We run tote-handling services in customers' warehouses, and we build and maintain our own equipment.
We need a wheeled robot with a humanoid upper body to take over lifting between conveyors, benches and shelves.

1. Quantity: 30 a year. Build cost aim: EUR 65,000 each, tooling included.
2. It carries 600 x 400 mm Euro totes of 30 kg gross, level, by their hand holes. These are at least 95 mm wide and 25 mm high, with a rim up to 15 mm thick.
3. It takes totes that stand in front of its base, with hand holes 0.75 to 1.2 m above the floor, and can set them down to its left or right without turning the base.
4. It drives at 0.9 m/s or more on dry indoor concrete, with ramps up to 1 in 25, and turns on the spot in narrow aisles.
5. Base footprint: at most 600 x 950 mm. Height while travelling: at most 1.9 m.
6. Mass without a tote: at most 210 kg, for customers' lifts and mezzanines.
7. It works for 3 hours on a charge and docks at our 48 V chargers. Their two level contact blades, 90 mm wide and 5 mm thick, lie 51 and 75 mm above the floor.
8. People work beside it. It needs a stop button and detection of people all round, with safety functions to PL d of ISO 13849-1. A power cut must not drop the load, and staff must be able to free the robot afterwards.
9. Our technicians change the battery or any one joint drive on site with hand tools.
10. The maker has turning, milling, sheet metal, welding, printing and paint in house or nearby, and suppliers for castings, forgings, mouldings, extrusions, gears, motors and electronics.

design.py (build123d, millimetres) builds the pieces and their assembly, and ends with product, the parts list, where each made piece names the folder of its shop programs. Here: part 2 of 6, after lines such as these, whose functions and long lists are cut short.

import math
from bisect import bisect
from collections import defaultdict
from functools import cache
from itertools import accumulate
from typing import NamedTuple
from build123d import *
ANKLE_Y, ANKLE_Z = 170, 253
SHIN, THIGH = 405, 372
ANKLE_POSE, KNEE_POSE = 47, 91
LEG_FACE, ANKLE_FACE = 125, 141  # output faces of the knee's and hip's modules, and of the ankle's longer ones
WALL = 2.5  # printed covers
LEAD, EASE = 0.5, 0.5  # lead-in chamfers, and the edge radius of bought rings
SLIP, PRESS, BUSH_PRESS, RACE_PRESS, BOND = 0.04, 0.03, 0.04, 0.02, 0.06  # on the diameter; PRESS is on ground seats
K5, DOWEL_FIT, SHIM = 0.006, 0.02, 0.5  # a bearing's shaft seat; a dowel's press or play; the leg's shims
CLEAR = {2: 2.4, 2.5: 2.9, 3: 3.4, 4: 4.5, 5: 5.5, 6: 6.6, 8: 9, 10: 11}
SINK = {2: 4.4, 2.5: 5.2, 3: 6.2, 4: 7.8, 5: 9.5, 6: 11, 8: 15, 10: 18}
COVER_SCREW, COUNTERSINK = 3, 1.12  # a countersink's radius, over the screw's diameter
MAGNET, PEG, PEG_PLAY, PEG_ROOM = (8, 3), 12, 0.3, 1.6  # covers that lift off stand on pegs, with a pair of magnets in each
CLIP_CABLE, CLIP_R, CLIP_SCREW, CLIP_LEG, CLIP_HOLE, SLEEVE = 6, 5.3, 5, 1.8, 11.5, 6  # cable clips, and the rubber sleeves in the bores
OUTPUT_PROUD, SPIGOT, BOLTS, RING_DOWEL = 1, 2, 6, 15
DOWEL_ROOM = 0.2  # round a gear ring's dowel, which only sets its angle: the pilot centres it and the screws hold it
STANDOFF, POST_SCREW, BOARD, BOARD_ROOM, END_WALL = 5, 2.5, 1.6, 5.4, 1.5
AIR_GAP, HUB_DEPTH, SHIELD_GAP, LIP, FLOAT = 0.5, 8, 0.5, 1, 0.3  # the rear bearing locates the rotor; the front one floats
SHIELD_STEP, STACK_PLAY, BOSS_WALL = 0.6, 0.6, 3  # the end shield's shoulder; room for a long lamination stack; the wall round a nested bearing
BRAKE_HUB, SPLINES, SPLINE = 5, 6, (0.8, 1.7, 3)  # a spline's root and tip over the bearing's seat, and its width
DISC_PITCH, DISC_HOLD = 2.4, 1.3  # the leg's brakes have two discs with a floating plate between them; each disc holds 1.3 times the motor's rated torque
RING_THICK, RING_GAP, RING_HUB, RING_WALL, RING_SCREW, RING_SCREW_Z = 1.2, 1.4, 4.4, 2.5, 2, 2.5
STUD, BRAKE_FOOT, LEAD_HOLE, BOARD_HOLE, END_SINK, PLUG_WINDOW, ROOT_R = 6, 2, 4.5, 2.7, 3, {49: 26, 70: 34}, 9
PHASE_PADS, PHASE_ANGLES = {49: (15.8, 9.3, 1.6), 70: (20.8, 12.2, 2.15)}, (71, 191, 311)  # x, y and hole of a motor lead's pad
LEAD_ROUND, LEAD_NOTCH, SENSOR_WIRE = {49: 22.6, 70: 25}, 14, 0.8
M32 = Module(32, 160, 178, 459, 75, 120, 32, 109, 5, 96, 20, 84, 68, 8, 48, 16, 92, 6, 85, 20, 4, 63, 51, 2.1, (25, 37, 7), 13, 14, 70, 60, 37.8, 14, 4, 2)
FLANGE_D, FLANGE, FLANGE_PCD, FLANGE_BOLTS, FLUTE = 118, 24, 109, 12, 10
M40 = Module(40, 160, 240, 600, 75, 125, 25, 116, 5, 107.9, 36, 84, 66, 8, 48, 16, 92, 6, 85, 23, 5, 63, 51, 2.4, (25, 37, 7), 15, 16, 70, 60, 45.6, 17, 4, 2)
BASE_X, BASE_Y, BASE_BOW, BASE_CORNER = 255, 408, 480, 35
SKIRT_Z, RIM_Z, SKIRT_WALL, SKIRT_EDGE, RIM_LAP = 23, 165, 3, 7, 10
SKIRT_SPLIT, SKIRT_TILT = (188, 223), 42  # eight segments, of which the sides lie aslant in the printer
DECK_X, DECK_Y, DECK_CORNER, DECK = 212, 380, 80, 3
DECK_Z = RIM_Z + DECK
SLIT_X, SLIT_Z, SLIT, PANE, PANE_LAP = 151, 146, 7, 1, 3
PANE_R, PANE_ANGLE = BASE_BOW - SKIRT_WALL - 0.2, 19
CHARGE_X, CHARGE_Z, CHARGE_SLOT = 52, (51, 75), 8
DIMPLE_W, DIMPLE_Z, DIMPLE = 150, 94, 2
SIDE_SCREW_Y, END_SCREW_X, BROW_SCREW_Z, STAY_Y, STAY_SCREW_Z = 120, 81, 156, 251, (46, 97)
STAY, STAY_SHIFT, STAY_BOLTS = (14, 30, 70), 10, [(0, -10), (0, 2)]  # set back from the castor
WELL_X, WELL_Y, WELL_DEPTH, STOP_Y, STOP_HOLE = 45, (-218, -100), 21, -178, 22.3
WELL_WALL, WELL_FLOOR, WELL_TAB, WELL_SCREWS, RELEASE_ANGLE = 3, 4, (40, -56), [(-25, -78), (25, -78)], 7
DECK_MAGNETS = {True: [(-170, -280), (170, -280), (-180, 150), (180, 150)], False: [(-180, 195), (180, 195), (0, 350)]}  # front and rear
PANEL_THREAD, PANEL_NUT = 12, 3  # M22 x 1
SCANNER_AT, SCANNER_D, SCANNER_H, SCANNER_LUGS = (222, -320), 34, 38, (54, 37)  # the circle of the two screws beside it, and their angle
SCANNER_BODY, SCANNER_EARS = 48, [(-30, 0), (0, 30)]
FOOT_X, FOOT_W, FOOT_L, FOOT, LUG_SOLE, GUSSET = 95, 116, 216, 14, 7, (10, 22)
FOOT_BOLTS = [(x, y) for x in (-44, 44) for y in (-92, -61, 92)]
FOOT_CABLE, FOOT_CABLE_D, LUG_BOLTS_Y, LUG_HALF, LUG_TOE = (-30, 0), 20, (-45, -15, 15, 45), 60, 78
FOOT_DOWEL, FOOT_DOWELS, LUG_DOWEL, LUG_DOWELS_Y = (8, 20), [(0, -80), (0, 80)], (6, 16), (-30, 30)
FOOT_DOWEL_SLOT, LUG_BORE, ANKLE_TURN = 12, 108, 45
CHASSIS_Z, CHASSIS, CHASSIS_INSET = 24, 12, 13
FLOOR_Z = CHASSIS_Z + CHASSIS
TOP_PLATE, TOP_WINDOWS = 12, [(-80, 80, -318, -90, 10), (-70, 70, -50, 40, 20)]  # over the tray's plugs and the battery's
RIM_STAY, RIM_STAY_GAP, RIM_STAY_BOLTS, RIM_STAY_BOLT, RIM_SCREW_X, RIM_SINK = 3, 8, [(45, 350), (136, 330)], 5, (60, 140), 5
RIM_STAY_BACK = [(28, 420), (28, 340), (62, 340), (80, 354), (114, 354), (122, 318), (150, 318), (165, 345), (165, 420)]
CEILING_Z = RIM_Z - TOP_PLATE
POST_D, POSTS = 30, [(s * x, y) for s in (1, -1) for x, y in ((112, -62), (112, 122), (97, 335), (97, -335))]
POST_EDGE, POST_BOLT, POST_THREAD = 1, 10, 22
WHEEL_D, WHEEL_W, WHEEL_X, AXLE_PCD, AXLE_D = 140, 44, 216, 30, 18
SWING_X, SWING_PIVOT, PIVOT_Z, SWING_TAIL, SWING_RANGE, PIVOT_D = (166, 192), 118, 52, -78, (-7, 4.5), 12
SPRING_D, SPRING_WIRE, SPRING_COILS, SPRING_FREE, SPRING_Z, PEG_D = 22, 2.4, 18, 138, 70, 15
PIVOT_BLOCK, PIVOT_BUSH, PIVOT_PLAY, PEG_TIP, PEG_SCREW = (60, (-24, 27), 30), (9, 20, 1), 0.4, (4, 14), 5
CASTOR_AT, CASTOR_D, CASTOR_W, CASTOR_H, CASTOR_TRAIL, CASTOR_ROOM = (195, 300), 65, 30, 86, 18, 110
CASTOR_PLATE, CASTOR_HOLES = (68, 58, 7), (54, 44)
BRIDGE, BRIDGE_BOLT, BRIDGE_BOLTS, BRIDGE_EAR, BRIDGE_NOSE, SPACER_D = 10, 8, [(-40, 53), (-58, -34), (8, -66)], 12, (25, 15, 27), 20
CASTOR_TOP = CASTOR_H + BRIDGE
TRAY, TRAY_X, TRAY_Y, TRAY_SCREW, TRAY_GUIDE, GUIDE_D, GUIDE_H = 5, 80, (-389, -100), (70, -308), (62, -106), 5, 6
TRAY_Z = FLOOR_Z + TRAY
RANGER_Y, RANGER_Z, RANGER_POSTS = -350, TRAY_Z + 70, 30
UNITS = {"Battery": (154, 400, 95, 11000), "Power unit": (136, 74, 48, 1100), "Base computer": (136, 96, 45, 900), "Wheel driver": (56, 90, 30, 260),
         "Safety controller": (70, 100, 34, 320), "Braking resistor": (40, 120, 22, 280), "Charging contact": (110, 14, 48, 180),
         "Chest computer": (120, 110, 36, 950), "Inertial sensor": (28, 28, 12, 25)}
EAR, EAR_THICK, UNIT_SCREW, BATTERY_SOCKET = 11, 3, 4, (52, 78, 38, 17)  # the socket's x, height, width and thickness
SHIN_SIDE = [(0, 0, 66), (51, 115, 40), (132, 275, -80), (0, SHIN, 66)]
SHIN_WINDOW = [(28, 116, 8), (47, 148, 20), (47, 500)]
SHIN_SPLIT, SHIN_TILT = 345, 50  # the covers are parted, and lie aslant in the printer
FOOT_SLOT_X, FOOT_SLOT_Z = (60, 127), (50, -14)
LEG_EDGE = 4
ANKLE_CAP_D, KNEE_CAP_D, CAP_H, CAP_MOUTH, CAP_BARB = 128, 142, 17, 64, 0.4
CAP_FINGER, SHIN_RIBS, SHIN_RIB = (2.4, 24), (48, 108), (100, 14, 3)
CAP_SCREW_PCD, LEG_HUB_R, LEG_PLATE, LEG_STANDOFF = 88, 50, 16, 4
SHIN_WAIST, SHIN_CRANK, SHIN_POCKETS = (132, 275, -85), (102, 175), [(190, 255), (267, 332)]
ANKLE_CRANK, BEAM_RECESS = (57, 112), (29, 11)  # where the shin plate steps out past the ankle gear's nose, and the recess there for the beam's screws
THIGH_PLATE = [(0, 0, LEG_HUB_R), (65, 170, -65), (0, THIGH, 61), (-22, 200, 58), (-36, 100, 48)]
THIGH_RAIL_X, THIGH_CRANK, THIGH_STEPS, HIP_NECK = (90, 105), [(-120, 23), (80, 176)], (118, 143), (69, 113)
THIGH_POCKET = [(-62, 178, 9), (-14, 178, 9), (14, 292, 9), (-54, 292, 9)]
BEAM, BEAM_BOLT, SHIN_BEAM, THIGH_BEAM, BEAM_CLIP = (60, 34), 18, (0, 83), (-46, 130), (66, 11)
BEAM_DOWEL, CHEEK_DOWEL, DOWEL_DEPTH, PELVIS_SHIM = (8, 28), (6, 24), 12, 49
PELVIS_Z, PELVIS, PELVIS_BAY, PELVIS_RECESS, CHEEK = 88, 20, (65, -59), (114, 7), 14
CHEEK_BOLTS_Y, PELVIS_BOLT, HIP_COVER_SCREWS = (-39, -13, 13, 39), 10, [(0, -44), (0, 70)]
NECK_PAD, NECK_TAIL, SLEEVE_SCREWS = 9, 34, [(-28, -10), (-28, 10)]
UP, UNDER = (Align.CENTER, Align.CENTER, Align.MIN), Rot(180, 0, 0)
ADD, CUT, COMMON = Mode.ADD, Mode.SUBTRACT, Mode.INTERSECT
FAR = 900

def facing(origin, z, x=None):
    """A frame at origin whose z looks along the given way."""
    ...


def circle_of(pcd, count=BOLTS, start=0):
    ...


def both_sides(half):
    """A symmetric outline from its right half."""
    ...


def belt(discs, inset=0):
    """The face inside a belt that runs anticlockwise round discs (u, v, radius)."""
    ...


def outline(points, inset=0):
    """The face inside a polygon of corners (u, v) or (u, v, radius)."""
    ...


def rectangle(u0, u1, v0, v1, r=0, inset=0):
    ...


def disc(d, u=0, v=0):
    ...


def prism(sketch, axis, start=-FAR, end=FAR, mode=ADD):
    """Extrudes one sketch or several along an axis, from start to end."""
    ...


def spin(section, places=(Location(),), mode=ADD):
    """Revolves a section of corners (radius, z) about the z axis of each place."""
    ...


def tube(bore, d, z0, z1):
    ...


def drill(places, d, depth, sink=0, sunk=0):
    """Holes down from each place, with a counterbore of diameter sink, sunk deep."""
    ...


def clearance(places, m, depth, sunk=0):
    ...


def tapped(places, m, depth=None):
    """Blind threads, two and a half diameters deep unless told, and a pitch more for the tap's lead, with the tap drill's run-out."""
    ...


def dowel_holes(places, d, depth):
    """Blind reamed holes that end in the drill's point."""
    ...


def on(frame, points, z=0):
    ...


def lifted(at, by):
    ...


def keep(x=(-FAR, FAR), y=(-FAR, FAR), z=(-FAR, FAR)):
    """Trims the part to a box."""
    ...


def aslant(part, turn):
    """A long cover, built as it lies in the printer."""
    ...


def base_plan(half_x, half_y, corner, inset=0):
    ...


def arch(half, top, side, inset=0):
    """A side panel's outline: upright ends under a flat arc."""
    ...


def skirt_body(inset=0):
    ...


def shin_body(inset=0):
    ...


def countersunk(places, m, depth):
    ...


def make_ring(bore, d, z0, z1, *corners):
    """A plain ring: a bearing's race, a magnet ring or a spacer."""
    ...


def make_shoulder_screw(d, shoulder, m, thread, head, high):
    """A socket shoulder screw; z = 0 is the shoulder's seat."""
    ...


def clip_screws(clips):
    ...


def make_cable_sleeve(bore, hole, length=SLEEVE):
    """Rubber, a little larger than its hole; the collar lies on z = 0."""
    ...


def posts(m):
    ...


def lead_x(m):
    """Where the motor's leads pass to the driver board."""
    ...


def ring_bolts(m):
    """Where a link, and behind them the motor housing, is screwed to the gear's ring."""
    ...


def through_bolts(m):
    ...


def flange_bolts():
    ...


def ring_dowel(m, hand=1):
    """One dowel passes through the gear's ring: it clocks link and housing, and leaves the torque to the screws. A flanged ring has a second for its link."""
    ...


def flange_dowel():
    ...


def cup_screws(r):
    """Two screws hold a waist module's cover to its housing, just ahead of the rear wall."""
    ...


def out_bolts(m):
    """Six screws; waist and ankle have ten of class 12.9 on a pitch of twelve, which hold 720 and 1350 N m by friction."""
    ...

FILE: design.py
def make_rotor(m):
    return make_ring(m.rotor_bore, m.gap_d - 2 * AIR_GAP, m.stack_bottom - 1, m.stack_top + 1, 3)


def shield_seat(m):
    """Radius and height of the end shield's own shoulder in the housing."""
    return (m.stator_d + BOND) / 2 + SHIELD_STEP, m.stack_top + STACK_PLAY


def housing_section(m):
    """As turned: round a nested bearing, the groove for the winding is milled afterwards."""
    body, stator, seat = (m.body_d - SLIP) / 2, (m.stator_d + BOND) / 2, m.bearing[1] / 2  # the standing ring slides in, J6
    nose, under, floor, (rim, shoulder) = m.back + SPIGOT - 0.2, m.back - m.flange, m.race + 1, shield_seat(m)
    spigot = (m.spigot_d - SLIP) / 2
    outside = [(spigot - 0.3, nose), (spigot, nose - 0.3), (spigot, m.back), (m.d / 2, m.back), (m.d / 2, under), (body, under), (body, m.tail + LEAD), (body - LEAD, m.tail)]
    inside = [(seat + LEAD, m.tail), (seat, m.tail + LEAD), (seat, m.race), (seat - 1, m.race), (seat - 1, floor), (stator - 1.5, floor),
              (stator - 1.5, m.stack_bottom), (stator, m.stack_bottom), (stator, shoulder), (rim, shoulder), (rim, nose - 0.3), (rim + 0.2, nose)]
    return outside + inside


def winding_groove(m):
    return m.bearing[1] + 2 * BOSS_WALL, m.stator_d + BOND - 3


@cache
def make_motor_housing(m):
    with BuildPart() as housing:
        spin(housing_section(m))
        if m.nest:
            spin(tube(*winding_groove(m), m.wall, m.race + 1), mode=CUT)
        if m.wide:
            prism([disc(FLUTE, *p) for p in flange_bolts()], "z", m.back - m.flange, m.back, CUT)
        if m.keeper < m.screw:
            countersunk(on(Pos(0, 0, m.back - m.flange) * UNDER, circle_of(m.pcd, 3)), m.keeper, m.flange)
        clearance(on(Pos(), circle_of(m.pcd, 3) * (m.keeper == m.screw) + through_bolts(m), m.back), m.screw, m.flange)
        drill(on(Pos(), posts(m), m.stack_bottom), POST_SCREW, m.stack_bottom - m.tail)
        drill([Pos(lead_x(m), 0, m.stack_bottom)], LEAD_HOLE, m.stack_bottom - m.tail)
        drill(on(Pos(), ring_dowel(m), m.back), m.screw + DOWEL_ROOM, m.flange)
        if m.kind:
            drill(cup_screws(m.body_d / 2), COVER_SCREW, 5)
    return housing.part


def shield_section(m):
    (rim, shoulder), skirt, seat = shield_seat(m), m.stator_d / 2 - 2, m.bearing[1] / 2
    top, floor, rim = m.back + SPIGOT - 0.2, m.shield + m.bearing[2], rim + (-SLIP if m.heavy else BUSH_PRESS) / 2
    outside = [(seat + 1.5, floor + LIP), (seat + 1.5, top), (rim, top), (rim, shoulder + 0.3), (rim - 0.2, shoulder)]
    inside = [(skirt, shoulder), (skirt, m.shield), (seat + 0.3, m.shield), (seat, m.shield + 0.3), (seat, floor + FLOAT), (seat - LIP, floor + FLOAT), (seat - LIP, floor + LIP)]
    return outside + inside


@cache
def make_end_shield(m):
    """Holds the rotor's front bearing, and with that bearing's seals keeps the gear's grease out of the motor. It is pressed onto its shoulder, clear of both stator and gear.
    In the ankle's size, where the gear's ring is too wide to shut it in, it is bonded there like the stator."""
    with BuildPart() as shield:
        spin(shield_section(m))
    return shield.part


def shaft_end(m):
    return m.board + 2


def shaft_section(m):
    """From the nose: the seats of wave generator, front bearing, rotor, rear bearing, brake hub and encoder ring."""
    d, bore, collar = m.bearing[0] / 2, (m.bore + 3) / 2, m.rotor_bore / 2 + 1.5
    hub, seat, rotor, ring = d - 0.5 + PRESS / 2, d + K5 / 2, (m.rotor_bore - BOND) / 2, (ring_bore(m, True) - DOWEL_FIT) / 2
    top, low = m.wave + HUB_DEPTH, shaft_end(m)
    step = m.board + RING_GAP + RING_HUB + 1
    front = [(bore, top), (hub - LEAD, top), (hub, top - LEAD), (hub, m.wave), (seat, m.wave), (seat, m.shield), (d + 1, m.shield), (d + 1, m.stack_top + 2), (collar, m.stack_top + 2)]
    rear = [(collar, m.stack_top + 1), (rotor, m.stack_top + 1), (rotor, m.stack_bottom - 0.5), (rotor - LEAD, m.stack_bottom - 1), (d + 1, m.stack_bottom - 1), (d + 1, m.race),
            (seat, m.race), (seat, m.tail + LEAD), (hub, m.tail), (hub, step + 0.3), (hub - 0.3, step), (ring, step), (ring, low + 0.3), (ring - 0.3, low), (bore, low)]
    return front + rear


@cache
def make_rotor_shaft(m):
    with BuildPart() as shaft:
        spin(shaft_section(m))
    return shaft.part


def tube_span(m):
    return m.board - BOARD - RING_GAP - RING_HUB - 0.6, -SPIGOT - LIP


@cache
def make_output_tube(m):
    """Turns with the output: it carries the output encoder's ring, and keeps cables off the rotor shaft, which it touches nowhere.
    It is hard-chromed for the seal's lip, and bonded in a fixture that holds its far end true to the output bearing."""
    (low, high), r = tube_span(m), m.bore / 2
    with BuildPart() as sleeve:
        spin([(r, low), (r + 0.6, low), (r + 1, low + 1), (r + 1, high - 0.3), (r + 0.7, high), (r, high)])
    return sleeve.part


def ring_bore(m, motor):
    return m.bearing[0] - 2 if motor else m.bore + 2


def ring_screw(m, motor):
    """The place of an encoder ring's set screw, flush with its hub."""
    return facing((0, ring_bore(m, motor) / 2 + RING_WALL, RING_SCREW_Z), (0, 1, 0))


@cache
def make_encoder_ring(m, motor):
    """Its tracks lie on z = 0. Its bore is its pilot, and it comes off again for the board and the brake."""
    d = ring_bore(m, motor)
    with BuildPart() as ring:
        prism(disc(m.ring_d), "z", 0, RING_THICK)
        prism(disc(d + 2 * RING_WALL), "z", 0, RING_HUB)
        prism(disc(d + DOWEL_FIT * (not motor)), "z", mode=CUT)
        drill([ring_screw(m, motor)], RING_SCREW, RING_WALL + 1)
    return ring.part


@cache
def make_set_screw(m, length):
    """ISO 4026 set screw."""
    with BuildPart() as screw:
        spin([(0, -length), (0.38 * m, -length), (m / 2, 0.12 * m - length), (m / 2, 0), (0, 0)])
        with BuildSketch():
            RegularPolygon(0.225 * m, 6, major_radius=False)
        extrude(amount=-0.5 * m, mode=CUT)
    return screw.part


@cache
def make_brake_body(m):
    hub, r, z = m.bearing[0] / 2 + 2, min(m.body_d - 5, 78) / 2, m.tail
    disc_r = m.post_pcd / 2 - 3.5
    with BuildPart() as brake:
        spin([(m.bearing[1] / 2 - 1, z), (r, z), (r, z - m.brake), (hub, z - m.brake), (hub, z - 2.9), (disc_r + 0.3, z - 2.9), (disc_r + 0.3, z - 1.5), (m.bearing[1] / 2 - 1, z - 1.5)])
        for k in range(1, m.discs):
            spin(tube(0, 2 * disc_r + 0.6, z - 2.9 - k * DISC_PITCH, z - 1.5 - k * DISC_PITCH), mode=CUT)
        behind = Pos(0, 0, z - m.brake) * Rot(180, 0, 0)
        drill(on(behind, posts(m)), CLEAR[POST_SCREW], m.brake, 6, m.brake - BRAKE_FOOT)
        drill([Pos(lead_x(m), 0, z)], LEAD_HOLE, m.brake)
    return brake.part


def splines(m, play=0):
    d, (root, tip, wide) = m.bearing[0] / 2, SPLINE
    with BuildSketch() as teeth:
        with PolarLocations(d, SPLINES):
            Rectangle(2 * tip + 1, wide + 2 * play)
        Circle(d + tip + play, mode=COMMON)
        Circle(d + root + play)
    return teeth.sketch


@cache
def make_brake_hub(m):
    """Pressed on up to the rear bearing's inner ring, while the shaft's bare nose stands on an anvil."""
    low = m.tail - BRAKE_HUB - (m.discs - 1) * DISC_PITCH
    with BuildPart() as hub:
        prism(disc(m.bearing[0] + 2 * SPLINE[0]), "z", low, m.tail)
        prism(splines(m), "z", low, m.tail - 0.6)
        prism(disc(m.bearing[0] - 1), "z", mode=CUT)
    return hub.part


@cache
def make_brake_disc(m):
    """Floats on the hub's splines, so that the springs clamp both its faces."""
    with BuildPart() as lining:
        prism(disc(m.post_pcd - 7), "z", m.tail - 2.8, m.tail - 1.6)
        prism(splines(m, SLIP), "z", mode=CUT)
    return lining.part


def sleeve_length(m):
    """In the neck's narrow bore it lines the bracket's whole thickness."""
    return NECK_PAD + 1 if m.size == 14 else SLEEVE


def make_bore_sleeve(m):
    return make_cable_sleeve(m.bore, m.bore + 1.5, sleeve_length(m))


def board_bore(m):
    return m.bore + 3


@cache
def make_driver_board(m):
    with BuildPart() as board:
        with BuildSketch():
            Circle(m.board_d / 2)
            Circle(board_bore(m) / 2, mode=CUT)
            with PolarLocations(m.post_pcd / 2, 3):
                Circle(BOARD_HOLE / 2, mode=CUT)
            x, y, hole = PHASE_PADS[m.board_d]
            with Locations([Rot(0, 0, a) * Pos(x, y) for a in PHASE_ANGLES]):
                Circle(hole / 2, mode=CUT)
        extrude(amount=BOARD)
    return board.part


@cache
def make_end_cover(m):
    r, floor, window = max(m.body_d - 0.6, m.board_d + 3.6) / 2, m.end + END_WALL, PLUG_WINDOW[m.board_d] / 2
    foot, hole = m.board_d / 2 + 2 if m.size >= 32 else r, ring_bore(m, False) / 2 + RING_WALL + 1  # the largest taper, to swing clear of the hip
    with BuildPart() as cover:
        spin([(r, m.tail - 0.3), (foot, m.end, 1.5), (hole, m.end), (hole, floor), (foot - 1.3, floor), (r - 1.3, m.tail - 0.3)])
        prism([disc(7.4, *p) for p in posts(m)], "z", floor, m.board - BOARD)
        prism(disc(m.ring_d + 1.2), "z", floor, m.board, CUT)
        clearance(on(Pos(0, 0, m.end) * Rot(180, 0, 0), posts(m)), POST_SCREW, BOARD_ROOM + END_WALL, END_SINK)
        prism(rectangle(-r - 1, -m.post_pcd / 2 + 7, -window, window, 1), "z", m.end, m.board - BOARD, CUT)  # the two plugs
        prism(rectangle(-r - 1, -m.board_d / 2, -LEAD_NOTCH / 2, LEAD_NOTCH / 2), "z", m.end, m.board + LEAD_NOTCH / 2, CUT)  # their lead
    return cover.part


# ---------------------------------------------------------------- the three ways a link meets a module
def hub(m, at, thick, sunk=0):
    """On the output: a spigot, a dowel hole, the screws' holes and the cable bore."""
    r = (m.pilot - SLIP) / 2
    spin([(0, 1), (0, 0.2 - SPIGOT), (r - LEAD, 0.2 - SPIGOT), (r, 0.2 - SPIGOT + LEAD), (r, 1)], [at])
    clearance(on(at, out_bolts(m), thick), m.out_screw, thick, sunk)
    drill([at * Pos(m.out_pcd / 2, 0, thick)], m.dowel + SLIP, thick)
    drill([at * Pos(0, 0, thick)], m.bore + 1.5, thick + SPIGOT)


def front_seat(m, at, hand=1):
    """Round the gear's nose: a pilot bore, a dowel hole and six sunk screws, or the threads for a flanged ring."""
    r = (m.nose_d + SLIP) / 2
    spin([(0, m.seat), (r + LEAD, m.seat), (r, m.seat + LEAD), (r, -OUTPUT_PROUD), (0, -OUTPUT_PROUD)], [at], CUT)
    if m.wide:
        drill(on(at, flange_bolts(), -OUTPUT_PROUD), m.screw, m.nose)
        dowel_holes(on(at * UNDER, flange_dowel(), -m.seat), m.screw + DOWEL_ROOM, m.screw + 1)
    else:
        clearance(on(at, ring_bolts(m), -OUTPUT_PROUD), m.screw, m.nose, m.screw + 0.5)
        drill(on(at, ring_dowel(m, hand), -OUTPUT_PROUD), m.screw + DOWEL_ROOM, m.nose)


def rear_seat(m, at, depth, thread=None, through=False):
    """Behind the motor housing's flange: a pilot bore, a dowel hole and six threads."""
    r, z = m.body_d / 2, m.back - m.flange
    spin([(0, z), (r + LEAD, z), (r, z - LEAD), (r, z - depth), (0, z - depth)], [at], CUT)
    drill(on(at, ring_dowel(m), z), m.screw + DOWEL_ROOM, m.screw + 1)
    (drill if through else tapped)(on(at, through_bolts(m), z), m.screw, thread or 3 * m.screw)


def angle_seat(face, height):
    return facing((face, 0, height), (1, 0, 0), (0, 0, 1))


def angle(half, pad, held, face, height, ring=None, tail=None):
    """An angle bracket: a pad on z = 0, and beside it a cheek that holds the next module across the axis."""
    ring, outer = ring or held.d / 2 + 1, face - OUTPUT_PROUD
    with BuildSketch() as plan:
        if tail:
            add(outline([(outer, -half), (outer, half), (-tail, half, 5), (-tail, -half, 5)]))
        else:
            add(belt([(0, 0, half), (outer, -half, 0), (outer, half, 0)]))
    prism(plan.sketch, "z", 0, pad)
    reach = math.sqrt((ring + ROOT_R) ** 2 - (half + ROOT_R) ** 2) if ring > half else 0
    with BuildSketch() as cheek:
        add(rectangle(-half, half, 0, height))
        add(disc(2 * ring, 0, height))
        fillet([v for v in cheek.vertices() if abs(abs(v.X) - half) < 1e-6 and 1 < v.Y < height - 1], ROOT_R if reach < height else ROOT_R / 2)
    prism(cheek.sketch, "x", face + held.seat, outer)
    front_seat(held, angle_seat(face, height))


# ================================================================ base
CORNERS = [(sx, sy) for sx in (1, -1) for sy in (-1, 1)]
BATTERY_PLACE = Pos(0, 117, FLOOR_Z)
UNIT_PLACES = [("Power unit", Pos(0, -152, TRAY_Z)), ("Base computer", Pos(0, -250, TRAY_Z)),
               ("Charging contact", Pos(0, -382, TRAY_Z)), ("Wheel driver", Pos(126, 48, FLOOR_Z)), ("Wheel driver", Pos(-126, 48, FLOOR_Z)),
               ("Safety controller", Pos(140, 255, CEILING_Z) * UNDER), ("Braking resistor", Pos(-165, 235, CEILING_Z) * UNDER)]


def ears(name):
    """A boxed unit's screw holes, one at each end; the battery has two at the rear."""
    w, length = UNITS[name][:2]
    if name == "Battery":
        return [(x, (length + EAR) / 2) for x in (-30, 30)]
    return [(s * (w + EAR) / 2, 0) for s in (1, -1)] if w >= length else [(0, s * (length + EAR) / 2) for s in (1, -1)]


def forks(points, way):
    """Slots that slide under the heads of guide screws."""
    return [rectangle(x - GUIDE_D / 2 - 0.5, x + GUIDE_D / 2 + 0.5, y - way * (GUIDE_D / 2 + 0.5), y + way * 20, GUIDE_D / 2) for x, y in points]


BATTERY_GUIDES = [(x, -y - 4) for x, y in ears("Battery")]
TRAY_GUIDES, TRAY_SCREWS = ([(s * x, y) for s in (1, -1)] for x, y in (TRAY_GUIDE, TRAY_SCREW))
RANGER_LEGS = [(s * RANGER_POSTS, RANGER_Y) for s in (1, -1)]


def guide_screws():
    return on(BATTERY_PLACE, BATTERY_GUIDES) + on(Pos(), TRAY_GUIDES, FLOOR_Z)


def units_on(z):
    return [(name, at) for name, at in UNIT_PLACES if at.position.Z == z]


@cache
def make_unit(name):
    w, length, high, _ = UNITS[name]
    with BuildPart() as unit:
        prism(rectangle(-w / 2, w / 2, -length / 2, length / 2, 3), "z", 0, high)
        prism([rectangle(x - EAR / 2 - 1, x + EAR / 2 + 1, y - EAR / 2 - 1, y + EAR / 2 + 1, 2) for x, y in ears(name)], "z", 0, EAR_THICK)
        clearance(on(Pos(), ears(name), EAR_THICK), UNIT_SCREW, EAR_THICK)
        if name == "Battery":
            prism([rectangle(x - 8, x + 8, y - 5, y + EAR, 2) for x, y in BATTERY_GUIDES], "z", 0, TRAY)
            prism(forks(BATTERY_GUIDES, -1), "z", 0, TRAY, CUT)
            x, z, wide, thick = BATTERY_SOCKET  # for a two-pole 120 A plug, keyed by one corner
            left, right, low, top = x - wide / 2, x + wide / 2, z - thick / 2, z + thick / 2
            prism(outline([(left, low), (right, low), (right, top - 4), (right - 4, top), (left, top)]), "y", -length / 2, 20 - length / 2, CUT)
        elif name == "Charging contact":
            prism([rectangle(-46, 46, z - TRAY_Z - 3, z - TRAY_Z + 3) for z in CHARGE_Z], "y", -length / 2 - 9, 0)
        elif "computer" in name:  # cooling fins
            prism([rectangle(x - 2, x + 2, high - 8, high + 1) for x in range(10 - w // 2, w // 2 - 5, 10)], "y", mode=CUT)
    return unit.part


def hem_screws():
    """The skirt's screws, on the chassis plate's edge and looking out."""
    z, x = CHASSIS_Z + CHASSIS / 2, BASE_X - CHASSIS_INSET
    turn = math.degrees(math.asin(END_SCREW_X / BASE_BOW))
    front = [Pos(0, BASE_BOW - BASE_Y, z) * Rot(0, 0, s * turn) * facing((0, CHASSIS_INSET - BASE_BOW, 0), (0, -1, 0)) for s in (1, -1)]
    side = [facing((x, s * SIDE_SCREW_Y, z), (1, 0, 0)) for s in (1, -1)]
    return front, side


def brow_screw():
    return [facing((DECK_X - RIM_LAP - 2, 0, BROW_SCREW_Z), (1, 0, 0))]


def stay_screws(sy):
    return [facing((BASE_X - CHASSIS_INSET, sy * STAY_Y, z), (1, 0, 0)) for z in STAY_SCREW_Z]


def stay_place(sy):
    return Pos(BASE_X - CHASSIS_INSET - STAY[0] / 2, sy * (STAY_Y - STAY_SHIFT), FLOOR_Z) * Rot(0, 0, 90 - 90 * sy)


def bridge_bolts(sx, sy, z):
    return [Pos(sx * (CASTOR_AT[0] + x), sy * (CASTOR_AT[1] + y), z) for x, y in BRIDGE_BOLTS]


def in_corner(sx, sy):
    """Turns a flat piece of the rear left corner, built about its middle plane, to another corner."""
    return Rot(0, 0, 90 - 90 * sx) * Rot(90 - 90 * sx * sy, 0, 0)


def rim_screws():
    """At the front, in the middle of the deck's lap."""
    r = BASE_BOW - RIM_LAP / 2
    return [(s * x, BASE_BOW - DECK_Y - math.sqrt(r * r - x * x)) for s in (1, -1) for x in RIM_SCREW_X]


def scanner_lugs():
    return circle_of(SCANNER_LUGS[0], 2, SCANNER_LUGS[1])


def castor_bolts():
    return [(sx * CASTOR_HOLES[0] / 2, sy * CASTOR_HOLES[1] / 2) for sx, sy in CORNERS]


def pivot_place(side):
    return Pos(side * sum(SWING_X) / 2, SWING_PIVOT, FLOOR_Z)


PIVOT_BOLTS = [(22 * sx, 16 * sy) for sx, sy in CORNERS]
HALF_TURNS = (Pos(), Rot(0, 0, 180))


def foot_place(side):
    return Pos(side * FOOT_X, ANKLE_Y, DECK_Z)


def foot_holes(points):
    return [foot_place(s) * Pos(s * x, y, 0) for s in (1, -1) for x, y in points]


def from_below(frame, points):
    """Screws that come up through the chassis plate, flush with its underside."""
    return [p * UNDER for p in on(frame, points, -CHASSIS)]


@cache
def make_tray():
    """Carries the electrics ahead of the leg, and slides out to the front as the battery does to the rear."""
    with BuildPart() as tray:
        prism(rectangle(-TRAY_X, TRAY_X, *TRAY_Y, 6), "z", FLOOR_Z, TRAY_Z)
        prism(forks(TRAY_GUIDES, 1), "z", mode=CUT)
        drill([p for name, at in units_on(TRAY_Z) for p in on(at, ears(name))] + on(Pos(), RANGER_LEGS, TRAY_Z), UNIT_SCREW, TRAY)
        clearance(on(Pos(), TRAY_SCREWS, TRAY_Z), UNIT_SCREW, TRAY)
    return tray.part


@cache
def make_chassis_plate():
    top = Pos(0, 0, FLOOR_Z)
    with BuildPart() as plate:
        with BuildSketch(Plane.XY.offset(CHASSIS_Z)) as plan:
            add(base_plan(BASE_X, BASE_Y, BASE_CORNER, CHASSIS_INSET))
            with Locations([(sx * CASTOR_AT[0], sy * CASTOR_AT[1]) for sx, sy in CORNERS]):
                Circle(CASTOR_ROOM / 2, mode=CUT)
            fillet([v for v in plan.vertices() if abs(v.X) > CASTOR_AT[0] - CASTOR_ROOM / 2], 2)
            with Locations([(s * (SWING_X[0] + 48), 0) for s in (1, -1)]):
                RectangleRounded(100, WHEEL_D + 12, 6, mode=CUT)
        extrude(amount=CHASSIS)
        countersunk(from_below(top, POSTS), POST_BOLT, CHASSIS)
        countersunk([p for s in (1, -1) for p in from_below(pivot_place(s), PIVOT_BOLTS)], 6, CHASSIS)
        countersunk([p for turn in HALF_TURNS for sy in (1, -1) for p in from_below(turn * stay_place(sy), STAY_BOLTS)], 4, CHASSIS)
        drill([p for corner in CORNERS for p in bridge_bolts(*corner, FLOOR_Z)], BRIDGE_BOLT, CHASSIS)
        drill([p for name, at in [*units_on(FLOOR_Z), ("Battery", BATTERY_PLACE)] for p in on(at, ears(name))], UNIT_SCREW, CHASSIS)
        drill(guide_screws() + on(top, TRAY_SCREWS), UNIT_SCREW, CHASSIS)
        tapped([turn * p for turn in HALF_TURNS for row in hem_screws() for p in row], COVER_SCREW)
    return plate.part


@cache
def make_top_plate():
    top = Pos(0, 0, RIM_Z)
    with BuildPart() as plate:
        with BuildSketch(Plane.XY.offset(CEILING_Z)):
            add(base_plan(DECK_X, DECK_Y, DECK_CORNER, RIM_LAP + 2))
            add([rectangle(*window) for window in TOP_WINDOWS], mode=CUT)
        extrude(amount=TOP_PLATE)
        countersunk(on(top, POSTS), POST_BOLT, TOP_PLATE)
        countersunk(on(top, [(s * sum(SWING_X) / 2, SWING_TAIL) for s in (1, -1)]), PEG_SCREW, TOP_PLATE)
        countersunk(on(top, WELL_SCREWS), 6, TOP_PLATE)
        drill(on(top, [(sx * x, sy * y) for sx, sy in CORNERS for x, y in RIM_STAY_BOLTS]), RIM_STAY_BOLT, TOP_PLATE)
        drill([Pos(0, 0, -DECK) * p for p in foot_holes(FOOT_BOLTS)], 8, TOP_PLATE)
        drill([Pos(0, 0, -DECK) * p for p in foot_holes(FOOT_DOWELS)], FOOT_DOWEL[0] - DOWEL_FIT, TOP_PLATE)
        drill(on(top, DECK_MAGNETS[True] + DECK_MAGNETS[False]), MAGNET[0] + 0.2, TOP_PLATE)
        drill(on(BATTERY_PLACE, ears("Battery"), RIM_Z - FLOOR_Z), 14, TOP_PLATE)  # for the driver, to the battery's screws
        drill([Pos(0, 0, -DECK) * p for p in foot_holes([FOOT_CABLE])], FOOT_CABLE_D, TOP_PLATE)
        drill([p * Pos(0, 0, -TOP_PLATE) * UNDER for name, at in units_on(CEILING_Z) for p in on(at, ears(name))], UNIT_SCREW, TOP_PLATE)
        tapped([turn * p for turn in HALF_TURNS for p in brow_screw()], COVER_SCREW)
    return plate.part


@cache
def make_rim_stay():
    """Built about its middle plane, for the rear left. It lies above the front scanner's beam."""
    top = Pos(0, 0, RIM_STAY / 2)
    with BuildPart() as stay:
        with BuildSketch():
            add(outline(RIM_STAY_BACK))
            add(base_plan(BASE_X, BASE_Y, BASE_CORNER, RIM_STAY_GAP), mode=COMMON)
        extrude(amount=RIM_STAY / 2, both=True)
        clearance(on(top, RIM_STAY_BOLTS), RIM_STAY_BOLT, RIM_STAY)
        drill(on(top, [(x, -y) for x, y in rim_screws() if x > 0]), COVER_SCREW, RIM_STAY)
    return stay.part


@cache
def make_deck(front):
    """Parted between the feet: each half lifts off its magnets, over the plugs and screws of the electrics."""
    with BuildPart() as deck:
        with BuildSketch(Plane.XY.offset(RIM_Z)):
            add(base_plan(DECK_X, DECK_Y, DECK_CORNER))
            add(rectangle(-WELL_X, WELL_X, *WELL_Y, 6), mode=CUT)
            with Locations([(s * FOOT_X, ANKLE_Y) for s in (1, -1)]):
                RectangleRounded(FOOT_W + 1, FOOT_L + 1, 8.5, mode=CUT)
            add(rectangle(-FAR, FAR, *((ANKLE_Y - 0.3, FAR) if front else (-FAR, ANKLE_Y + 0.3))), mode=CUT)
        extrude(amount=DECK)
    return deck.part


@cache
def make_stop_well():
    """Milled, with a tab that is screwed under the top plate: it bears a stamp on the button."""
    floor, (half, end) = DECK_Z - WELL_DEPTH, WELL_TAB
    with BuildPart() as well:
        prism(rectangle(-WELL_X, WELL_X, *WELL_Y, 6, -WELL_WALL), "z", floor - WELL_FLOOR, RIM_Z)
        side = WELL_X + WELL_WALL
        prism(outline(both_sides([(side, WELL_Y[1] - 10), (side, WELL_Y[1], 10), (half, end, 6)])), "z", floor - WELL_FLOOR, CEILING_Z)
        prism(rectangle(-WELL_X, WELL_X, *WELL_Y, 6), "z", floor, RIM_Z, CUT)
        drill([Pos(0, STOP_Y, floor)], STOP_HOLE, WELL_FLOOR)  # the 22 mm panel hole of IEC 60947-5-1
        drill(on(Pos(), WELL_SCREWS, CEILING_Z), 6, CEILING_Z - floor + WELL_FLOOR)
    return well.part


@cache
def make_stop_button():
    with BuildPart() as button:
        spin([(0, 23), (9, 23, 6), (15, 20, 3), (15, 14), (9, 12), (9, 5), (14, 5), (14, 0), (11, 0), (11, -PANEL_THREAD), (10, -PANEL_THREAD), (10, -40), (0, -40)])
    return button.part


@cache
def make_post():
    high = CEILING_Z - FLOOR_Z
    with BuildPart() as post:
        Cylinder(POST_D / 2, high, align=UP)
        chamfer(post.edges().filter_by(GeomType.CIRCLE), POST_EDGE)
        tapped([Pos(0, 0, high), UNDER], POST_BOLT, POST_THREAD)
    return post.part

@cache
def make_castor_bridge():
    """Built about its middle plane over the rear left castor. Its nose backs the skirt's corner, and carries a corner scanner."""
    top = Pos(0, 0, BRIDGE / 2)
    scanner = [(SCANNER_AT[0] + x - CASTOR_AT[0], -SCANNER_AT[1] - y - CASTOR_AT[1]) for x, y in SCANNER_EARS]
    with BuildPart() as bridge:
        prism(belt([*[(x, y, BRIDGE_EAR) for x, y in BRIDGE_BOLTS], (CASTOR_HOLES[0] / 2, -CASTOR_HOLES[1] / 2, BRIDGE_EAR), BRIDGE_NOSE]), "z", -BRIDGE / 2, BRIDGE / 2)
        clearance(on(top, BRIDGE_BOLTS), BRIDGE_BOLT, BRIDGE)
        drill(on(top, castor_bolts()), 6, BRIDGE)
        drill(on(top, scanner), UNIT_SCREW, BRIDGE)
    return bridge.part


def make_castor_spacer():
    return make_ring(BRIDGE_BOLT + 0.4, SPACER_D, 0, CASTOR_H - FLOOR_Z)


@cache
def make_castor_plate():
    w, length, thick = CASTOR_PLATE
    under = CASTOR_H - thick
    with BuildPart() as plate:
        prism(rectangle(-w / 2, w / 2, -length / 2, length / 2, 7), "z", under, CASTOR_H)
        clearance(on(Pos(), castor_bolts(), CASTOR_H), 6, thick)
        spin([(0, under), (6, under), (6, under - 10), (10, under - 10), (10, under - 13), (0, under - 13)])
    return plate.part


@cache
def make_castor_fork():
    top, inner = CASTOR_H - CASTOR_PLATE[2] - 0.1, CASTOR_W / 2 + 1
    with BuildPart() as fork:
        spin(tube(12.2, 52, top - 9.8, top))
        for side in (1, -1):
            prism(belt([(CASTOR_TRAIL, CASTOR_D / 2, 9), (18, top - 2, 0), (-18, top - 2, 0)]), "x", side * inner, side * (inner + 2.5))
        prism(disc(8, CASTOR_TRAIL, CASTOR_D / 2), "x", -inner - 4, inner + 4)
    return fork.part


@cache
def make_castor_wheel():
    half = CASTOR_W / 2
    with BuildPart() as wheel:
        spin([(4.05, -half - 0.8), (10, -half - 0.8), (10, -half), (CASTOR_D / 2, -half, 4), (CASTOR_D / 2, half, 4), (10, half), (10, half + 0.8), (4.05, half + 0.8)])
    return wheel.part


@cache
def make_hub_stator():
    """The hub motor's axle, stator and brake; z = 0 is its mounting face."""
    with BuildPart() as stator:
        spin([(3.5, -6), (AXLE_D / 2, -6), (AXLE_D / 2, 0), (21, 0), (21, 8), (52, 8), (52, 38), (3.5, 38)])
        drill(on(UNDER, circle_of(AXLE_PCD, 4, 45)), 6, 14)
    return stator.part


@cache
def make_hub_wheel():
    near = WHEEL_X - WHEEL_W / 2 - SWING_X[1]
    with BuildPart() as wheel:
        spin([(21.1, near), (WHEEL_D / 2, near, 5), (WHEEL_D / 2, near + WHEEL_W, 5), (62, near + WHEEL_W), (60, near + WHEEL_W - 2), (0, near + WHEEL_W - 2),
              (0, 38.2), (52.5, 38.2), (52.5, 7.8), (21.1, 7.8)])
    return wheel.part


def swung(y, z, degrees):
    """The height at which a point at y on the swing arm is drawn, so that it lies at z when the arm has turned."""
    a = math.radians(degrees)
    return PIVOT_Z + (z - PIVOT_Z - (SWING_PIVOT - y) * math.sin(a)) / math.cos(a)


BUMP = math.radians(SWING_RANGE[1])
PEG_H = round(CEILING_Z - PIVOT_Z - (SPRING_Z - PIVOT_Z) / math.cos(BUMP) - (SWING_PIVOT - SWING_TAIL + PEG_TIP[0]) * math.tan(BUMP), 1)


@cache
def make_swing_arm():
    """Built about the wheel's axle, with x through its thickness. The heel under the spring ends the wheel's drop."""
    half, axle, tip = (SWING_X[1] - SWING_X[0]) / 2, WHEEL_D / 2, SWING_TAIL - SPRING_D / 2 - 3
    top, pivot = SPRING_Z + 4 - axle, PIVOT_Z - axle
    heel = [(y, swung(y, FLOOR_Z, SWING_RANGE[0]) - axle, 0) for y in (tip, 10 - axle)]
    with BuildPart() as arm:
        prism(belt([*heel, (0, 0, 23), (SWING_PIVOT, pivot, 12.5), (0, 0, 23), (-52, top + 20, -20), (tip, top, 0)]), "x", -half, half)
        prism([disc(AXLE_D + SLIP), disc(PIVOT_D + 2 - BUSH_PRESS, SWING_PIVOT, pivot)], "x", mode=CUT)
        clearance(on(facing((half, 0, 0), (1, 0, 0)), circle_of(AXLE_PCD, 4, 45)), 6, 2 * half)
        drill([Pos(0, SWING_TAIL, top)], SPRING_D + 1, 4)
    return arm.part


@cache
def make_pivot_block():
    """A fork: the pivot screw's shoulder lies in both cheeks, and its thread takes no bending."""
    w, (front, back), high = PIVOT_BLOCK
    gap = (SWING_X[1] - SWING_X[0] + PIVOT_PLAY) / 2 + PIVOT_BUSH[2]
    with BuildPart() as block:
        prism(outline([(front, 0), (back, 0), (back, high, 6), (front, high, 6)]), "x", -w / 2, w / 2)
        prism(rectangle(-gap, gap, -FAR, back - 7, 6.5), "z", mode=CUT)
        drill([facing((w / 2, 0, PIVOT_Z - FLOOR_Z), (1, 0, 0))], PIVOT_D + DOWEL_FIT, w)
        tapped(on(UNDER, PIVOT_BOLTS), 6)
    return block.part


def make_pivot_screw():
    return make_shoulder_screw(PIVOT_D, PIVOT_BLOCK[0], 10, 16, 18, 9)


def make_guide_screw():
    return make_shoulder_screw(GUIDE_D, GUIDE_H, UNIT_SCREW, 8, 9, 4)


@cache
def make_pivot_bush():
    """The flange lies on z = 0."""
    length, flange_d, flange = PIVOT_BUSH
    bore, r = PIVOT_D / 2 + 0.02, PIVOT_D / 2 + 1
    with BuildPart() as bush:
        spin([(bore, flange - length), (r, flange - length), (r, 0), (flange_d / 2, 0), (flange_d / 2, flange), (bore, flange)])
    return bush.part


def make_wheel_spring():
    return make_ring(SPRING_D - 2 * SPRING_WIRE, SPRING_D, 0, CEILING_Z - SPRING_Z)


@cache
def make_spring_peg():
    """Guides the spring and ends the wheel's travel."""
    with BuildPart() as peg:
        spin([(0, 0), (PEG_D / 2, 0), (PEG_D / 2, PEG_TIP[1] - PEG_H), (PEG_TIP[0], -PEG_H), (0, -PEG_H)])
        tapped([Pos()], PEG_SCREW)
    return peg.part


@cache
def make_skirt_stay():
    w, length, high = STAY
    with BuildPart() as stay:
        Box(w, length, high, align=UP)
        tapped(on(UNDER, [(x, -y) for x, y in STAY_BOLTS]), 4)
        drill([facing((w / 2, STAY_SHIFT, z - FLOOR_Z), (1, 0, 0)) for z in STAY_SCREW_Z], COVER_SCREW, w)
    return stay.part


@cache
def make_ranger():
    """The laser scanner behind the long slit; z = 0 is its underside."""
    with BuildPart() as ranger:
        prism(rectangle(-RANGER_POSTS - 6, RANGER_POSTS + 6, -24, 24, 5), "z", 0, 4)
        spin([(0, 0), (24, 0), (24, 22), (21, 22), (19, 40), (0, 40)])
        clearance(on(Pos(), [(s * RANGER_POSTS, 0) for s in (1, -1)], 4), 4, 4)
    return ranger.part


@cache
def make_ranger_post():
    high = RANGER_Z - TRAY_Z
    with BuildPart() as post:
        with BuildSketch():
            RegularPolygon(3.5, 6, major_radius=False)
        extrude(amount=high)
        prism(disc(4), "z", -TRAY, 0)
        drill([Pos(0, 0, high)], 4, 10)
    return post.part


@cache
def make_corner_scanner():
    """Its body stands on a castor's bridge, and two lugs meet the skirt's rim; only the head shows."""
    r, rim, top = SCANNER_D / 2, RIM_Z - SKIRT_WALL - CASTOR_TOP, RIM_Z + SCANNER_H - CASTOR_TOP
    with BuildPart() as scanner:
        spin([(0, 0), (SCANNER_BODY / 2, 0), (SCANNER_BODY / 2, rim - 4), (r, rim - 4), (r, top - 26), (r - 0.6, top - 26), (r - 0.6, top - 5), (r, top - 5), (r, top, 1.5), (0, top)])
        prism([belt([(0, 0, 9), (x, y, 5)]) for x, y in SCANNER_EARS], "z", 0, EAR_THICK)
        clearance(on(Pos(), SCANNER_EARS, EAR_THICK), UNIT_SCREW, EAR_THICK)
        prism(belt([(x, y, 4) for x, y in scanner_lugs()]), "z", rim - 6, rim)
        drill(on(Pos(), scanner_lugs(), rim), COVER_SCREW, 6)
    return scanner.part


@cache
def make_main_switch():
    with BuildPart() as switch:
        spin([(0, 3), (12.5, 3, 1), (12.5, 0), (11, 0), (11, -PANEL_THREAD), (10, -PANEL_THREAD), (10, -32), (0, -32)])
    return switch.part


@cache
def make_panel_nut():
    with BuildPart() as nut:
        with BuildSketch():
            RegularPolygon(12.5, 6, major_radius=False)
            Circle(11, mode=CUT)
        extrude(amount=-PANEL_NUT)
    return nut.part


@cache
def make_scanner_window():
    """Black acrylic that passes infrared, formed to the inside of the skirt."""
    with BuildPart() as window:
        with BuildSketch(Plane.XZ.rotated((0, 0, -90 - PANE_ANGLE))):
            add(rectangle(PANE_R - PANE, PANE_R, SLIT_Z - SLIT / 2 - PANE_LAP, SLIT_Z + SLIT / 2 + PANE_LAP))
        revolve(axis=Axis.Z, revolution_arc=2 * PANE_ANGLE)
    return window.part


def screw_bosses(places, body, d=10, grip=2):
    """Bosses from each place out to the skin, with a well for the screw's head."""
    with BuildPart() as bosses:
        spin([(0, 0), (d / 2, 0), (d / 2, 90), (0, 90)], places)
        add(body, mode=COMMON)
    add(bosses.part)
    spin([(0, 0), (CLEAR[COVER_SCREW] / 2, 0), (CLEAR[COVER_SCREW] / 2, grip), (SINK[COVER_SCREW] / 2, grip), (SINK[COVER_SCREW] / 2, 90), (0, 90)], places, CUT)


@cache
def skirt_shell():
    with BuildPart() as shell:
        add(skirt_body())
        add(skirt_body(SKIRT_WALL), mode=CUT)
        prism(base_plan(DECK_X, DECK_Y, DECK_CORNER, RIM_LAP), "z", CEILING_Z, DECK_Z, CUT)
    return shell.part


SWITCH_PLACE = facing((0, 0.5 - BASE_Y, 108), (0, -1, 0))
PACK_PLACE = Pos(0, 0, -46) * SWITCH_PLACE
RELEASE_PLACE, RESET_PLACE = (Pos(0, BASE_BOW - BASE_Y, 0) * Rot(0, 0, s * RELEASE_ANGLE) * Pos(0, BASE_Y - BASE_BOW, 0) * SWITCH_PLACE for s in (-1, 1))


@cache
def make_skirt_end(front):
    with BuildPart() as end:
        add(skirt_shell())
        keep(x=(-SKIRT_SPLIT[0], SKIRT_SPLIT[0]), y=(-FAR, 0))
        screw_bosses(hem_screws()[0], skirt_body(1), grip=8)
        with BuildPart():  # a rail under the rim, which lies on the stays
            prism(rectangle(-RIM_STAY_BACK[-1][0], RIM_STAY_BACK[-1][0], -FAR, 0), "z", CEILING_Z, RIM_Z)
            add(skirt_body(1), mode=COMMON)
            prism(base_plan(DECK_X, DECK_Y, DECK_CORNER, RIM_LAP), "z", mode=CUT)
        clearance(on(Pos(), rim_screws(), RIM_Z), COVER_SCREW, TOP_PLATE, RIM_SINK)
        if front:
            slots = [(SLIT_X, SLIT_Z, SLIT), *[(CHARGE_X, z, CHARGE_SLOT) for z in CHARGE_Z]]
            prism([rectangle(-x, x, z - high / 2, z + high / 2, high / 2 - 0.5) for x, z, high in slots], "y", -FAR, -300, CUT)
            with BuildPart(mode=CUT):  # the shallow brow over the contacts
                prism(arch(DIMPLE_W / 2, DIMPLE_Z + 14, DIMPLE_Z - 6), "y", -FAR, -300)
                prism(outline([(-BASE_Y - 9, DIMPLE_Z - 8), (DIMPLE - BASE_Y - 2.5, DIMPLE_Z - 8), (DIMPLE - BASE_Y, DIMPLE_Z + 15), (-BASE_Y - 9, DIMPLE_Z + 15)]), "x", mode=COMMON)
        else:  # the main switch, the buttons that release the brakes and reset a stop, and the socket for a portable pack
            spin([(0, 0), (17, 0), (17, -SKIRT_WALL - 2), (0, -SKIRT_WALL - 2)], [SWITCH_PLACE, RELEASE_PLACE, RESET_PLACE, PACK_PLACE])
            drill(lifted([SWITCH_PLACE, RELEASE_PLACE, RESET_PLACE, PACK_PLACE], 2), STOP_HOLE, 10, 28, 2)
    return end.part


@cache
def make_skirt_side():
    with BuildPart() as side:
        add(skirt_shell())
        keep(x=(0, FAR), y=(-SKIRT_SPLIT[1], SKIRT_SPLIT[1]))
        screw_bosses(hem_screws()[1], skirt_body(1), grip=3)
        screw_bosses(brow_screw(), skirt_body(1), d=9, grip=8)
    return aslant(side.part, Rot(0, 0, SKIRT_TILT))


@cache
def make_skirt_corner(sy):
    with BuildPart() as corner:
        add(skirt_shell())
        keep(x=(SKIRT_SPLIT[0], FAR), y=sorted((sy * SKIRT_SPLIT[1], sy * FAR)))
        screw_bosses(stay_screws(sy), skirt_body(1), grip=8)
        if sy < 0:
            drill([Pos(*SCANNER_AT, RIM_Z)], SCANNER_D + 1.5, SKIRT_WALL)
            countersunk(on(Pos(*SCANNER_AT, RIM_Z), scanner_lugs()), COVER_SCREW, SKIRT_WALL)
    return corner.part


# ================================================================ leg
LEG_SEAT = facing((LEG_FACE, 0, 0), (1, 0, 0), (0, 0, 1))
ANKLE_SEAT = Pos(ANKLE_FACE - LEG_FACE, 0, 0) * LEG_SEAT
SEAT_X = (LEG_FACE + M32.seat, LEG_FACE - OUTPUT_PROUD)
SHIN_OUTER, ANKLE_OUTER, THIGH_OUTER = LEG_FACE + LEG_PLATE, ANKLE_FACE + LEG_PLATE, LEG_FACE + LEG_STANDOFF + LEG_PLATE
LUG_DROP = ANKLE_Z - DECK_Z - FOOT
LEG_SINK = M32.out_screw + 0.5


def cap_screws(x, angles, pcd=CAP_SCREW_PCD, z=0, side=1):
    """Cover screws on a circle about a leg axis; angles run from the link's line toward its front."""
    return [facing((side * x, -pcd / 2 * math.sin(math.radians(a)), z + pcd / 2 * math.cos(math.radians(a))), (side, 0, 0)) for a in angles]


def on_both(x, angles, pcd=CAP_SCREW_PCD, z=0):
    return [p for side in (1, -1) for p in cap_screws(x, angles, pcd, z, side)]


CAP_ANGLES, HOOD_ANGLES, HIP_FRONT_ANGLES, HIP_BACK_ANGLES = (60, 120, 240, 300), (90, 270), (30, 150), (210, 330)


def beam_bolts(x, centre):
    return [facing((x, centre[0] + s * BEAM_BOLT, centre[1]), (1, 0, 0)) for s in (1, -1)]


def beam_dowel(x, centre):
    return [facing((x, *centre), (1, 0, 0))]


def lug_dowels():
    return [(sum(SEAT_X) / 2 - FOOT_X, y) for y in LUG_DOWELS_Y]


@cache
def make_shim(pelvis):
    """Picked to fill the gap as measured, so that no cross member pulls on the two output bearings of a leg axis."""
    with BuildPart() as shim:
        prism(rectangle(-PELVIS_SHIM, PELVIS_SHIM, -PELVIS / 2, PELVIS / 2, 2) if pelvis else rectangle(-BEAM[0] / 2, BEAM[0] / 2, -BEAM[1] / 2, BEAM[1] / 2, 2), "z", 0, SHIM)
        clearance(on(Pos(), [(y, 0) for y in (CHEEK_BOLTS_Y if pelvis else (-BEAM_BOLT, BEAM_BOLT))], SHIM), 10, SHIM)
        clearance([Pos(0, 0, SHIM)], (CHEEK_DOWEL if pelvis else BEAM_DOWEL)[0], SHIM)
    return shim.part


@cache
def make_foot_plate(side):
    """Stands on the top plate itself, through the deck, on two dowels: a hole places it and a slot squares it. Two more place its lug."""
    with BuildPart() as plate:
        prism(rectangle(-FOOT_W / 2, FOOT_W / 2, -FOOT_L / 2, FOOT_L / 2, 8), "z", -DECK, FOOT)
        prism([rectangle(-30, 30, s * 70, s * 100, 7) for s in (1, -1)], "z", FOOT - 4, FOOT, CUT)
        clearance(on(Pos(), FOOT_BOLTS, FOOT), 8, FOOT + DECK, 8.5)
        clearance(on(UNDER, [(sum(SEAT_X) / 2 - FOOT_X, y) for y in LUG_BOLTS_Y], DECK), 8, FOOT + DECK, 8.5 + DECK)
        drill(on(UNDER, FOOT_DOWELS[:1], DECK), FOOT_DOWEL[0] + DOWEL_FIT, FOOT_DOWEL[1] / 2)
        with BuildSketch(Plane(on(UNDER, FOOT_DOWELS[1:], DECK)[0])):
            SlotOverall(FOOT_DOWEL_SLOT, FOOT_DOWEL[0] + DOWEL_FIT, rotation=90)
        extrude(amount=-FOOT_DOWEL[1] / 2, mode=CUT)
        drill(on(Pos(), lug_dowels(), FOOT), LUG_DOWEL[0] - DOWEL_FIT, FOOT + DECK)
        drill([Pos(*FOOT_CABLE, FOOT)], FOOT_CABLE_D, FOOT + DECK)
        if side < 0:
            mirror(about=Plane.YZ, mode=Mode.REPLACE)
    return plate.part


@cache
def make_foot_lug():
    """A gusset at each end braces it on its toe. The gear's nose reaches on through it, into the shin."""
    toe, (thick, high) = LUG_SOLE - LUG_DROP, GUSSET
    r, wide, seat = LUG_BORE / 2, SEAT_X[1] - SEAT_X[0], ANKLE_SEAT * Rot(0, 0, ANKLE_TURN) * Pos(0, 0, M40.seat)
    with BuildPart() as lug:
        prism(rectangle(-LUG_HALF, LUG_HALF, -LUG_DROP, 0), "x", LUG_TOE, SEAT_X[1])
        prism(disc(M40.d), "x", *SEAT_X)
        prism(outline([(LUG_TOE, toe), (SEAT_X[0], toe + high, 6.5), (SEAT_X[0], FAR), (LUG_TOE, FAR)]), "y", mode=CUT)
        prism(rectangle(thick - LUG_HALF, LUG_HALF - thick, toe, FAR, 6.5), "x", LUG_TOE, SEAT_X[0], CUT)
        spin([(0, 0), (r + LEAD, 0), (r, LEAD), (r, wide), (0, wide)], [seat], CUT)
        drill(on(seat, through_bolts(M40), wide), M40.screw, wide)
        drill(on(seat, ring_dowel(M40), wide), M40.screw + DOWEL_ROOM, wide)
        tapped(on(Pos(sum(SEAT_X) / 2, 0, -LUG_DROP) * UNDER, [(0, y) for y in LUG_BOLTS_Y]), 8, 10)
        dowel_holes(on(Pos(FOOT_X, 0, -LUG_DROP) * UNDER, lug_dowels()), LUG_DOWEL[0] + DOWEL_FIT, LUG_DOWEL[1] / 2 + 1)
    return lug.part


@cache
def make_shin_plate():
    flats, (half, high) = (0, SHIN_CRANK[1] + 1, LEG_HUB_R), BEAM_RECESS
    with BuildPart() as plate:
        prism(belt([(0, 0, LEG_HUB_R), flats, SHIN_WAIST, (0, SHIN, M32.d / 2 + 1), (-SHIN_WAIST[0], *SHIN_WAIST[1:]), flats]), "x", SEAT_X[0], ANKLE_OUTER)
        prism(rectangle(-FAR, FAR, -FAR, ANKLE_CRANK[0]), "x", 0, ANKLE_FACE, CUT)
        prism([rectangle(-FAR, FAR, ANKLE_CRANK[1], FAR), rectangle(-half, half, SHIN_BEAM[1] - high, SHIN_BEAM[1] + high, high - 0.5)], "x", SHIN_OUTER, FAR, CUT)
        prism(rectangle(-FAR, FAR, -FAR, SHIN_CRANK[0]), "x", 0, LEG_FACE, CUT)
        prism(rectangle(-FAR, FAR, SHIN_CRANK[1], FAR), "x", SEAT_X[1], FAR, CUT)
        prism([rectangle(-38, 38, *span, 11) for span in SHIN_POCKETS], "x", 0, SEAT_X[1] - 5, CUT)
        prism(rectangle(-40, 40, SHIN_CRANK[0] + 12, SHIN_CRANK[1] - 12, 11), "x", 0, SHIN_OUTER - 8, CUT)
        hub(M40, ANKLE_SEAT, LEG_PLATE, LEG_SINK)
        front_seat(M32, Pos(0, 0, SHIN) * LEG_SEAT)
        clearance(beam_bolts(SHIN_OUTER, SHIN_BEAM), 10, LEG_PLATE)
        drill(beam_dowel(SHIN_OUTER, SHIN_BEAM), BEAM_DOWEL[0] - DOWEL_FIT, LEG_PLATE)
        tapped(cap_screws(ANKLE_OUTER, CAP_ANGLES) + cap_screws(SEAT_X[1], HOOD_ANGLES, M32.pcd, SHIN), COVER_SCREW)
    return plate.part


@cache
def make_thigh_plate(side):
    inner, rail = LEG_FACE + LEG_STANDOFF, THIGH_RAIL_X
    with BuildPart() as plate:
        prism(belt(THIGH_PLATE), "x", rail[0], THIGH_OUTER)
        prism(outline([*THIGH_CRANK, (80, -80), (-120, -80)]), "x", 0, inner, CUT)  # room for the shin when it folds
        prism(disc(M32.out_d), "x", LEG_FACE, inner)
        prism(rectangle(-FAR, FAR, THIGH_STEPS[0], FAR), "x", SEAT_X[1], FAR, CUT)
        for start, r in ((HIP_NECK[1], M32.d / 2 + 1.5), (rail[1], HIP_NECK[0])):  # steps down from the hip ring to the rail
            with BuildSketch(Plane.YZ.offset(start)):
                add(rectangle(-FAR, FAR, THIGH_STEPS[1], FAR))
                add(disc(2 * r, 0, THIGH), mode=CUT)
            extrude(amount=40, mode=CUT)
        with BuildSketch(Plane.YZ):
            add(disc(M32.d + 3, 0, THIGH))
            add(rectangle(-FAR, FAR, THIGH - 45, FAR))
        extrude(amount=SEAT_X[0], mode=CUT)
        prism(outline(THIGH_POCKET), "x", 0, rail[1] - 5, CUT)
        hub(M32, LEG_SEAT, THIGH_OUTER - LEG_FACE, LEG_SINK)
        front_seat(M32, Pos(0, 0, THIGH) * LEG_SEAT, side)
        clearance(beam_bolts(SEAT_X[1], THIGH_BEAM), 10, SEAT_X[1] - rail[0], 10.5)
        drill(beam_dowel(SEAT_X[1], THIGH_BEAM), BEAM_DOWEL[0] - DOWEL_FIT, SEAT_X[1] - rail[0])
        tapped(cap_screws(THIGH_OUTER, CAP_ANGLES) + cap_screws(SEAT_X[1], HIP_FRONT_ANGLES + HIP_BACK_ANGLES, M32.pcd, THIGH), COVER_SCREW)
        if side < 0:
            mirror(about=Plane.YZ, mode=Mode.REPLACE)
    return plate.part


def beam_cover_screws(centre=(0, 0)):
    return [facing((s * 25, centre[0] + BEAM[0] / 2, centre[1]), (0, 1, 0)) for s in (1, -1)]


def beam_clips(side):
    """The trunk cables' clips: on the front of the shin's beam, and the back of the thigh's."""
    return [facing((s * BEAM_CLIP[0], side * BEAM[0] / 2, BEAM_CLIP[1]), (0, side, 0), (-s * side, 0, 0)) for s in (1, -1)]


@cache
def make_beam(span, thigh=False):
    """The cross member between a link's two plates, pocketed to an I section."""
    (w, high), half = BEAM, span - SHIM
    with BuildPart() as beam:
        Box(2 * half, w, high)
        for side in (1, -1):
            prism(rectangle(36 - half, half - 36, 7 - w / 2, w / 2 - 13, 9), "z", side * 3, side * high, CUT)
        tapped([turn * p for turn in HALF_TURNS for p in beam_bolts(half, (0, 0))], 10)
        dowel_holes([turn * p for turn in HALF_TURNS for p in beam_dowel(half, (0, 0))], BEAM_DOWEL[0] + DOWEL_FIT, DOWEL_DEPTH + 1)
        if thigh:
            tapped(beam_cover_screws(), COVER_SCREW)
            tapped(clip_screws(beam_clips(1)), CLIP_SCREW, 7)
        else:
            drill(clip_screws(beam_clips(-1)), CLIP_SCREW, 7)
    return beam.part


def flat_screw_pads(places, thick):
    spin([(0, 0), (5, 0), (5, thick - 1), (0, thick - 1)], places)
    countersunk([p * Pos(0, 0, thick) for p in places], COVER_SCREW, thick)


@cache
def shin_shell():
    (x0, x1), (front, back) = FOOT_SLOT_X, FOOT_SLOT_Z
    with BuildPart() as shell:
        add(shin_body())
        add(shin_body(WALL), mode=CUT)
        prism([rectangle(s * x0, s * x1, -FAR, front, 8) for s in (1, -1)], "y", -FAR, 0, CUT)
        prism([rectangle(s * x0, s * x1, -FAR, back, 8) for s in (1, -1)], "y", 0, FAR, CUT)
        prism(disc(CAP_MOUTH), "x", mode=CUT)
    return shell.part


def shin_front_zone():
    """The front cover is the face and the ankle's chin; the cap's mouth stays whole in the back cover."""
    face, pose = SHIN_SIDE[0][2] - LEG_EDGE - 0.5, math.radians(ANKLE_POSE / 2)
    return outline([(-200, SHIN_SPLIT), (-face, SHIN_SPLIT), (-face, 33), (0, 33), (0, 0), (-200 * math.tan(pose), -200), (-200, -200)]) - disc(CAP_MOUTH + 12)


SHIN_FRONT_ANGLES, SHIN_BACK_ANGLES = CAP_ANGLES[:2], CAP_ANGLES[2:]


@cache
def make_shin_cover(front):
    with BuildPart() as cover:
        add(shin_shell())
        keep(z=(-FAR, SHIN_SPLIT))
        screw_bosses(on_both(ANKLE_OUTER, SHIN_FRONT_ANGLES if front else SHIN_BACK_ANGLES), shin_body(1))
        prism(shin_front_zone(), "x", mode=COMMON if front else CUT)
        if front:
            (half, high, thick), face = SHIN_RIB, WALL - SHIN_SIDE[0][2]
            edge = SHIN_WINDOW[-1][0] + 2 * WALL
            for s in (1, -1):
                prism(outline([(face - 1, SHIN_RIBS[0]), (face + high, SHIN_RIBS[0]), (face + high, SHIN_RIBS[1] + 60), (face - 1, SHIN_SPLIT - 10)]), "x", s * edge, s * (edge + thick))
            for z in SHIN_RIBS:
                prism(outline(both_sides([(half, face - 1), (half, face), (half - 50, face + high, 20)])), "z", z, z + thick)
    return aslant(cover.part, Rot(SHIN_TILT, 0, 0))
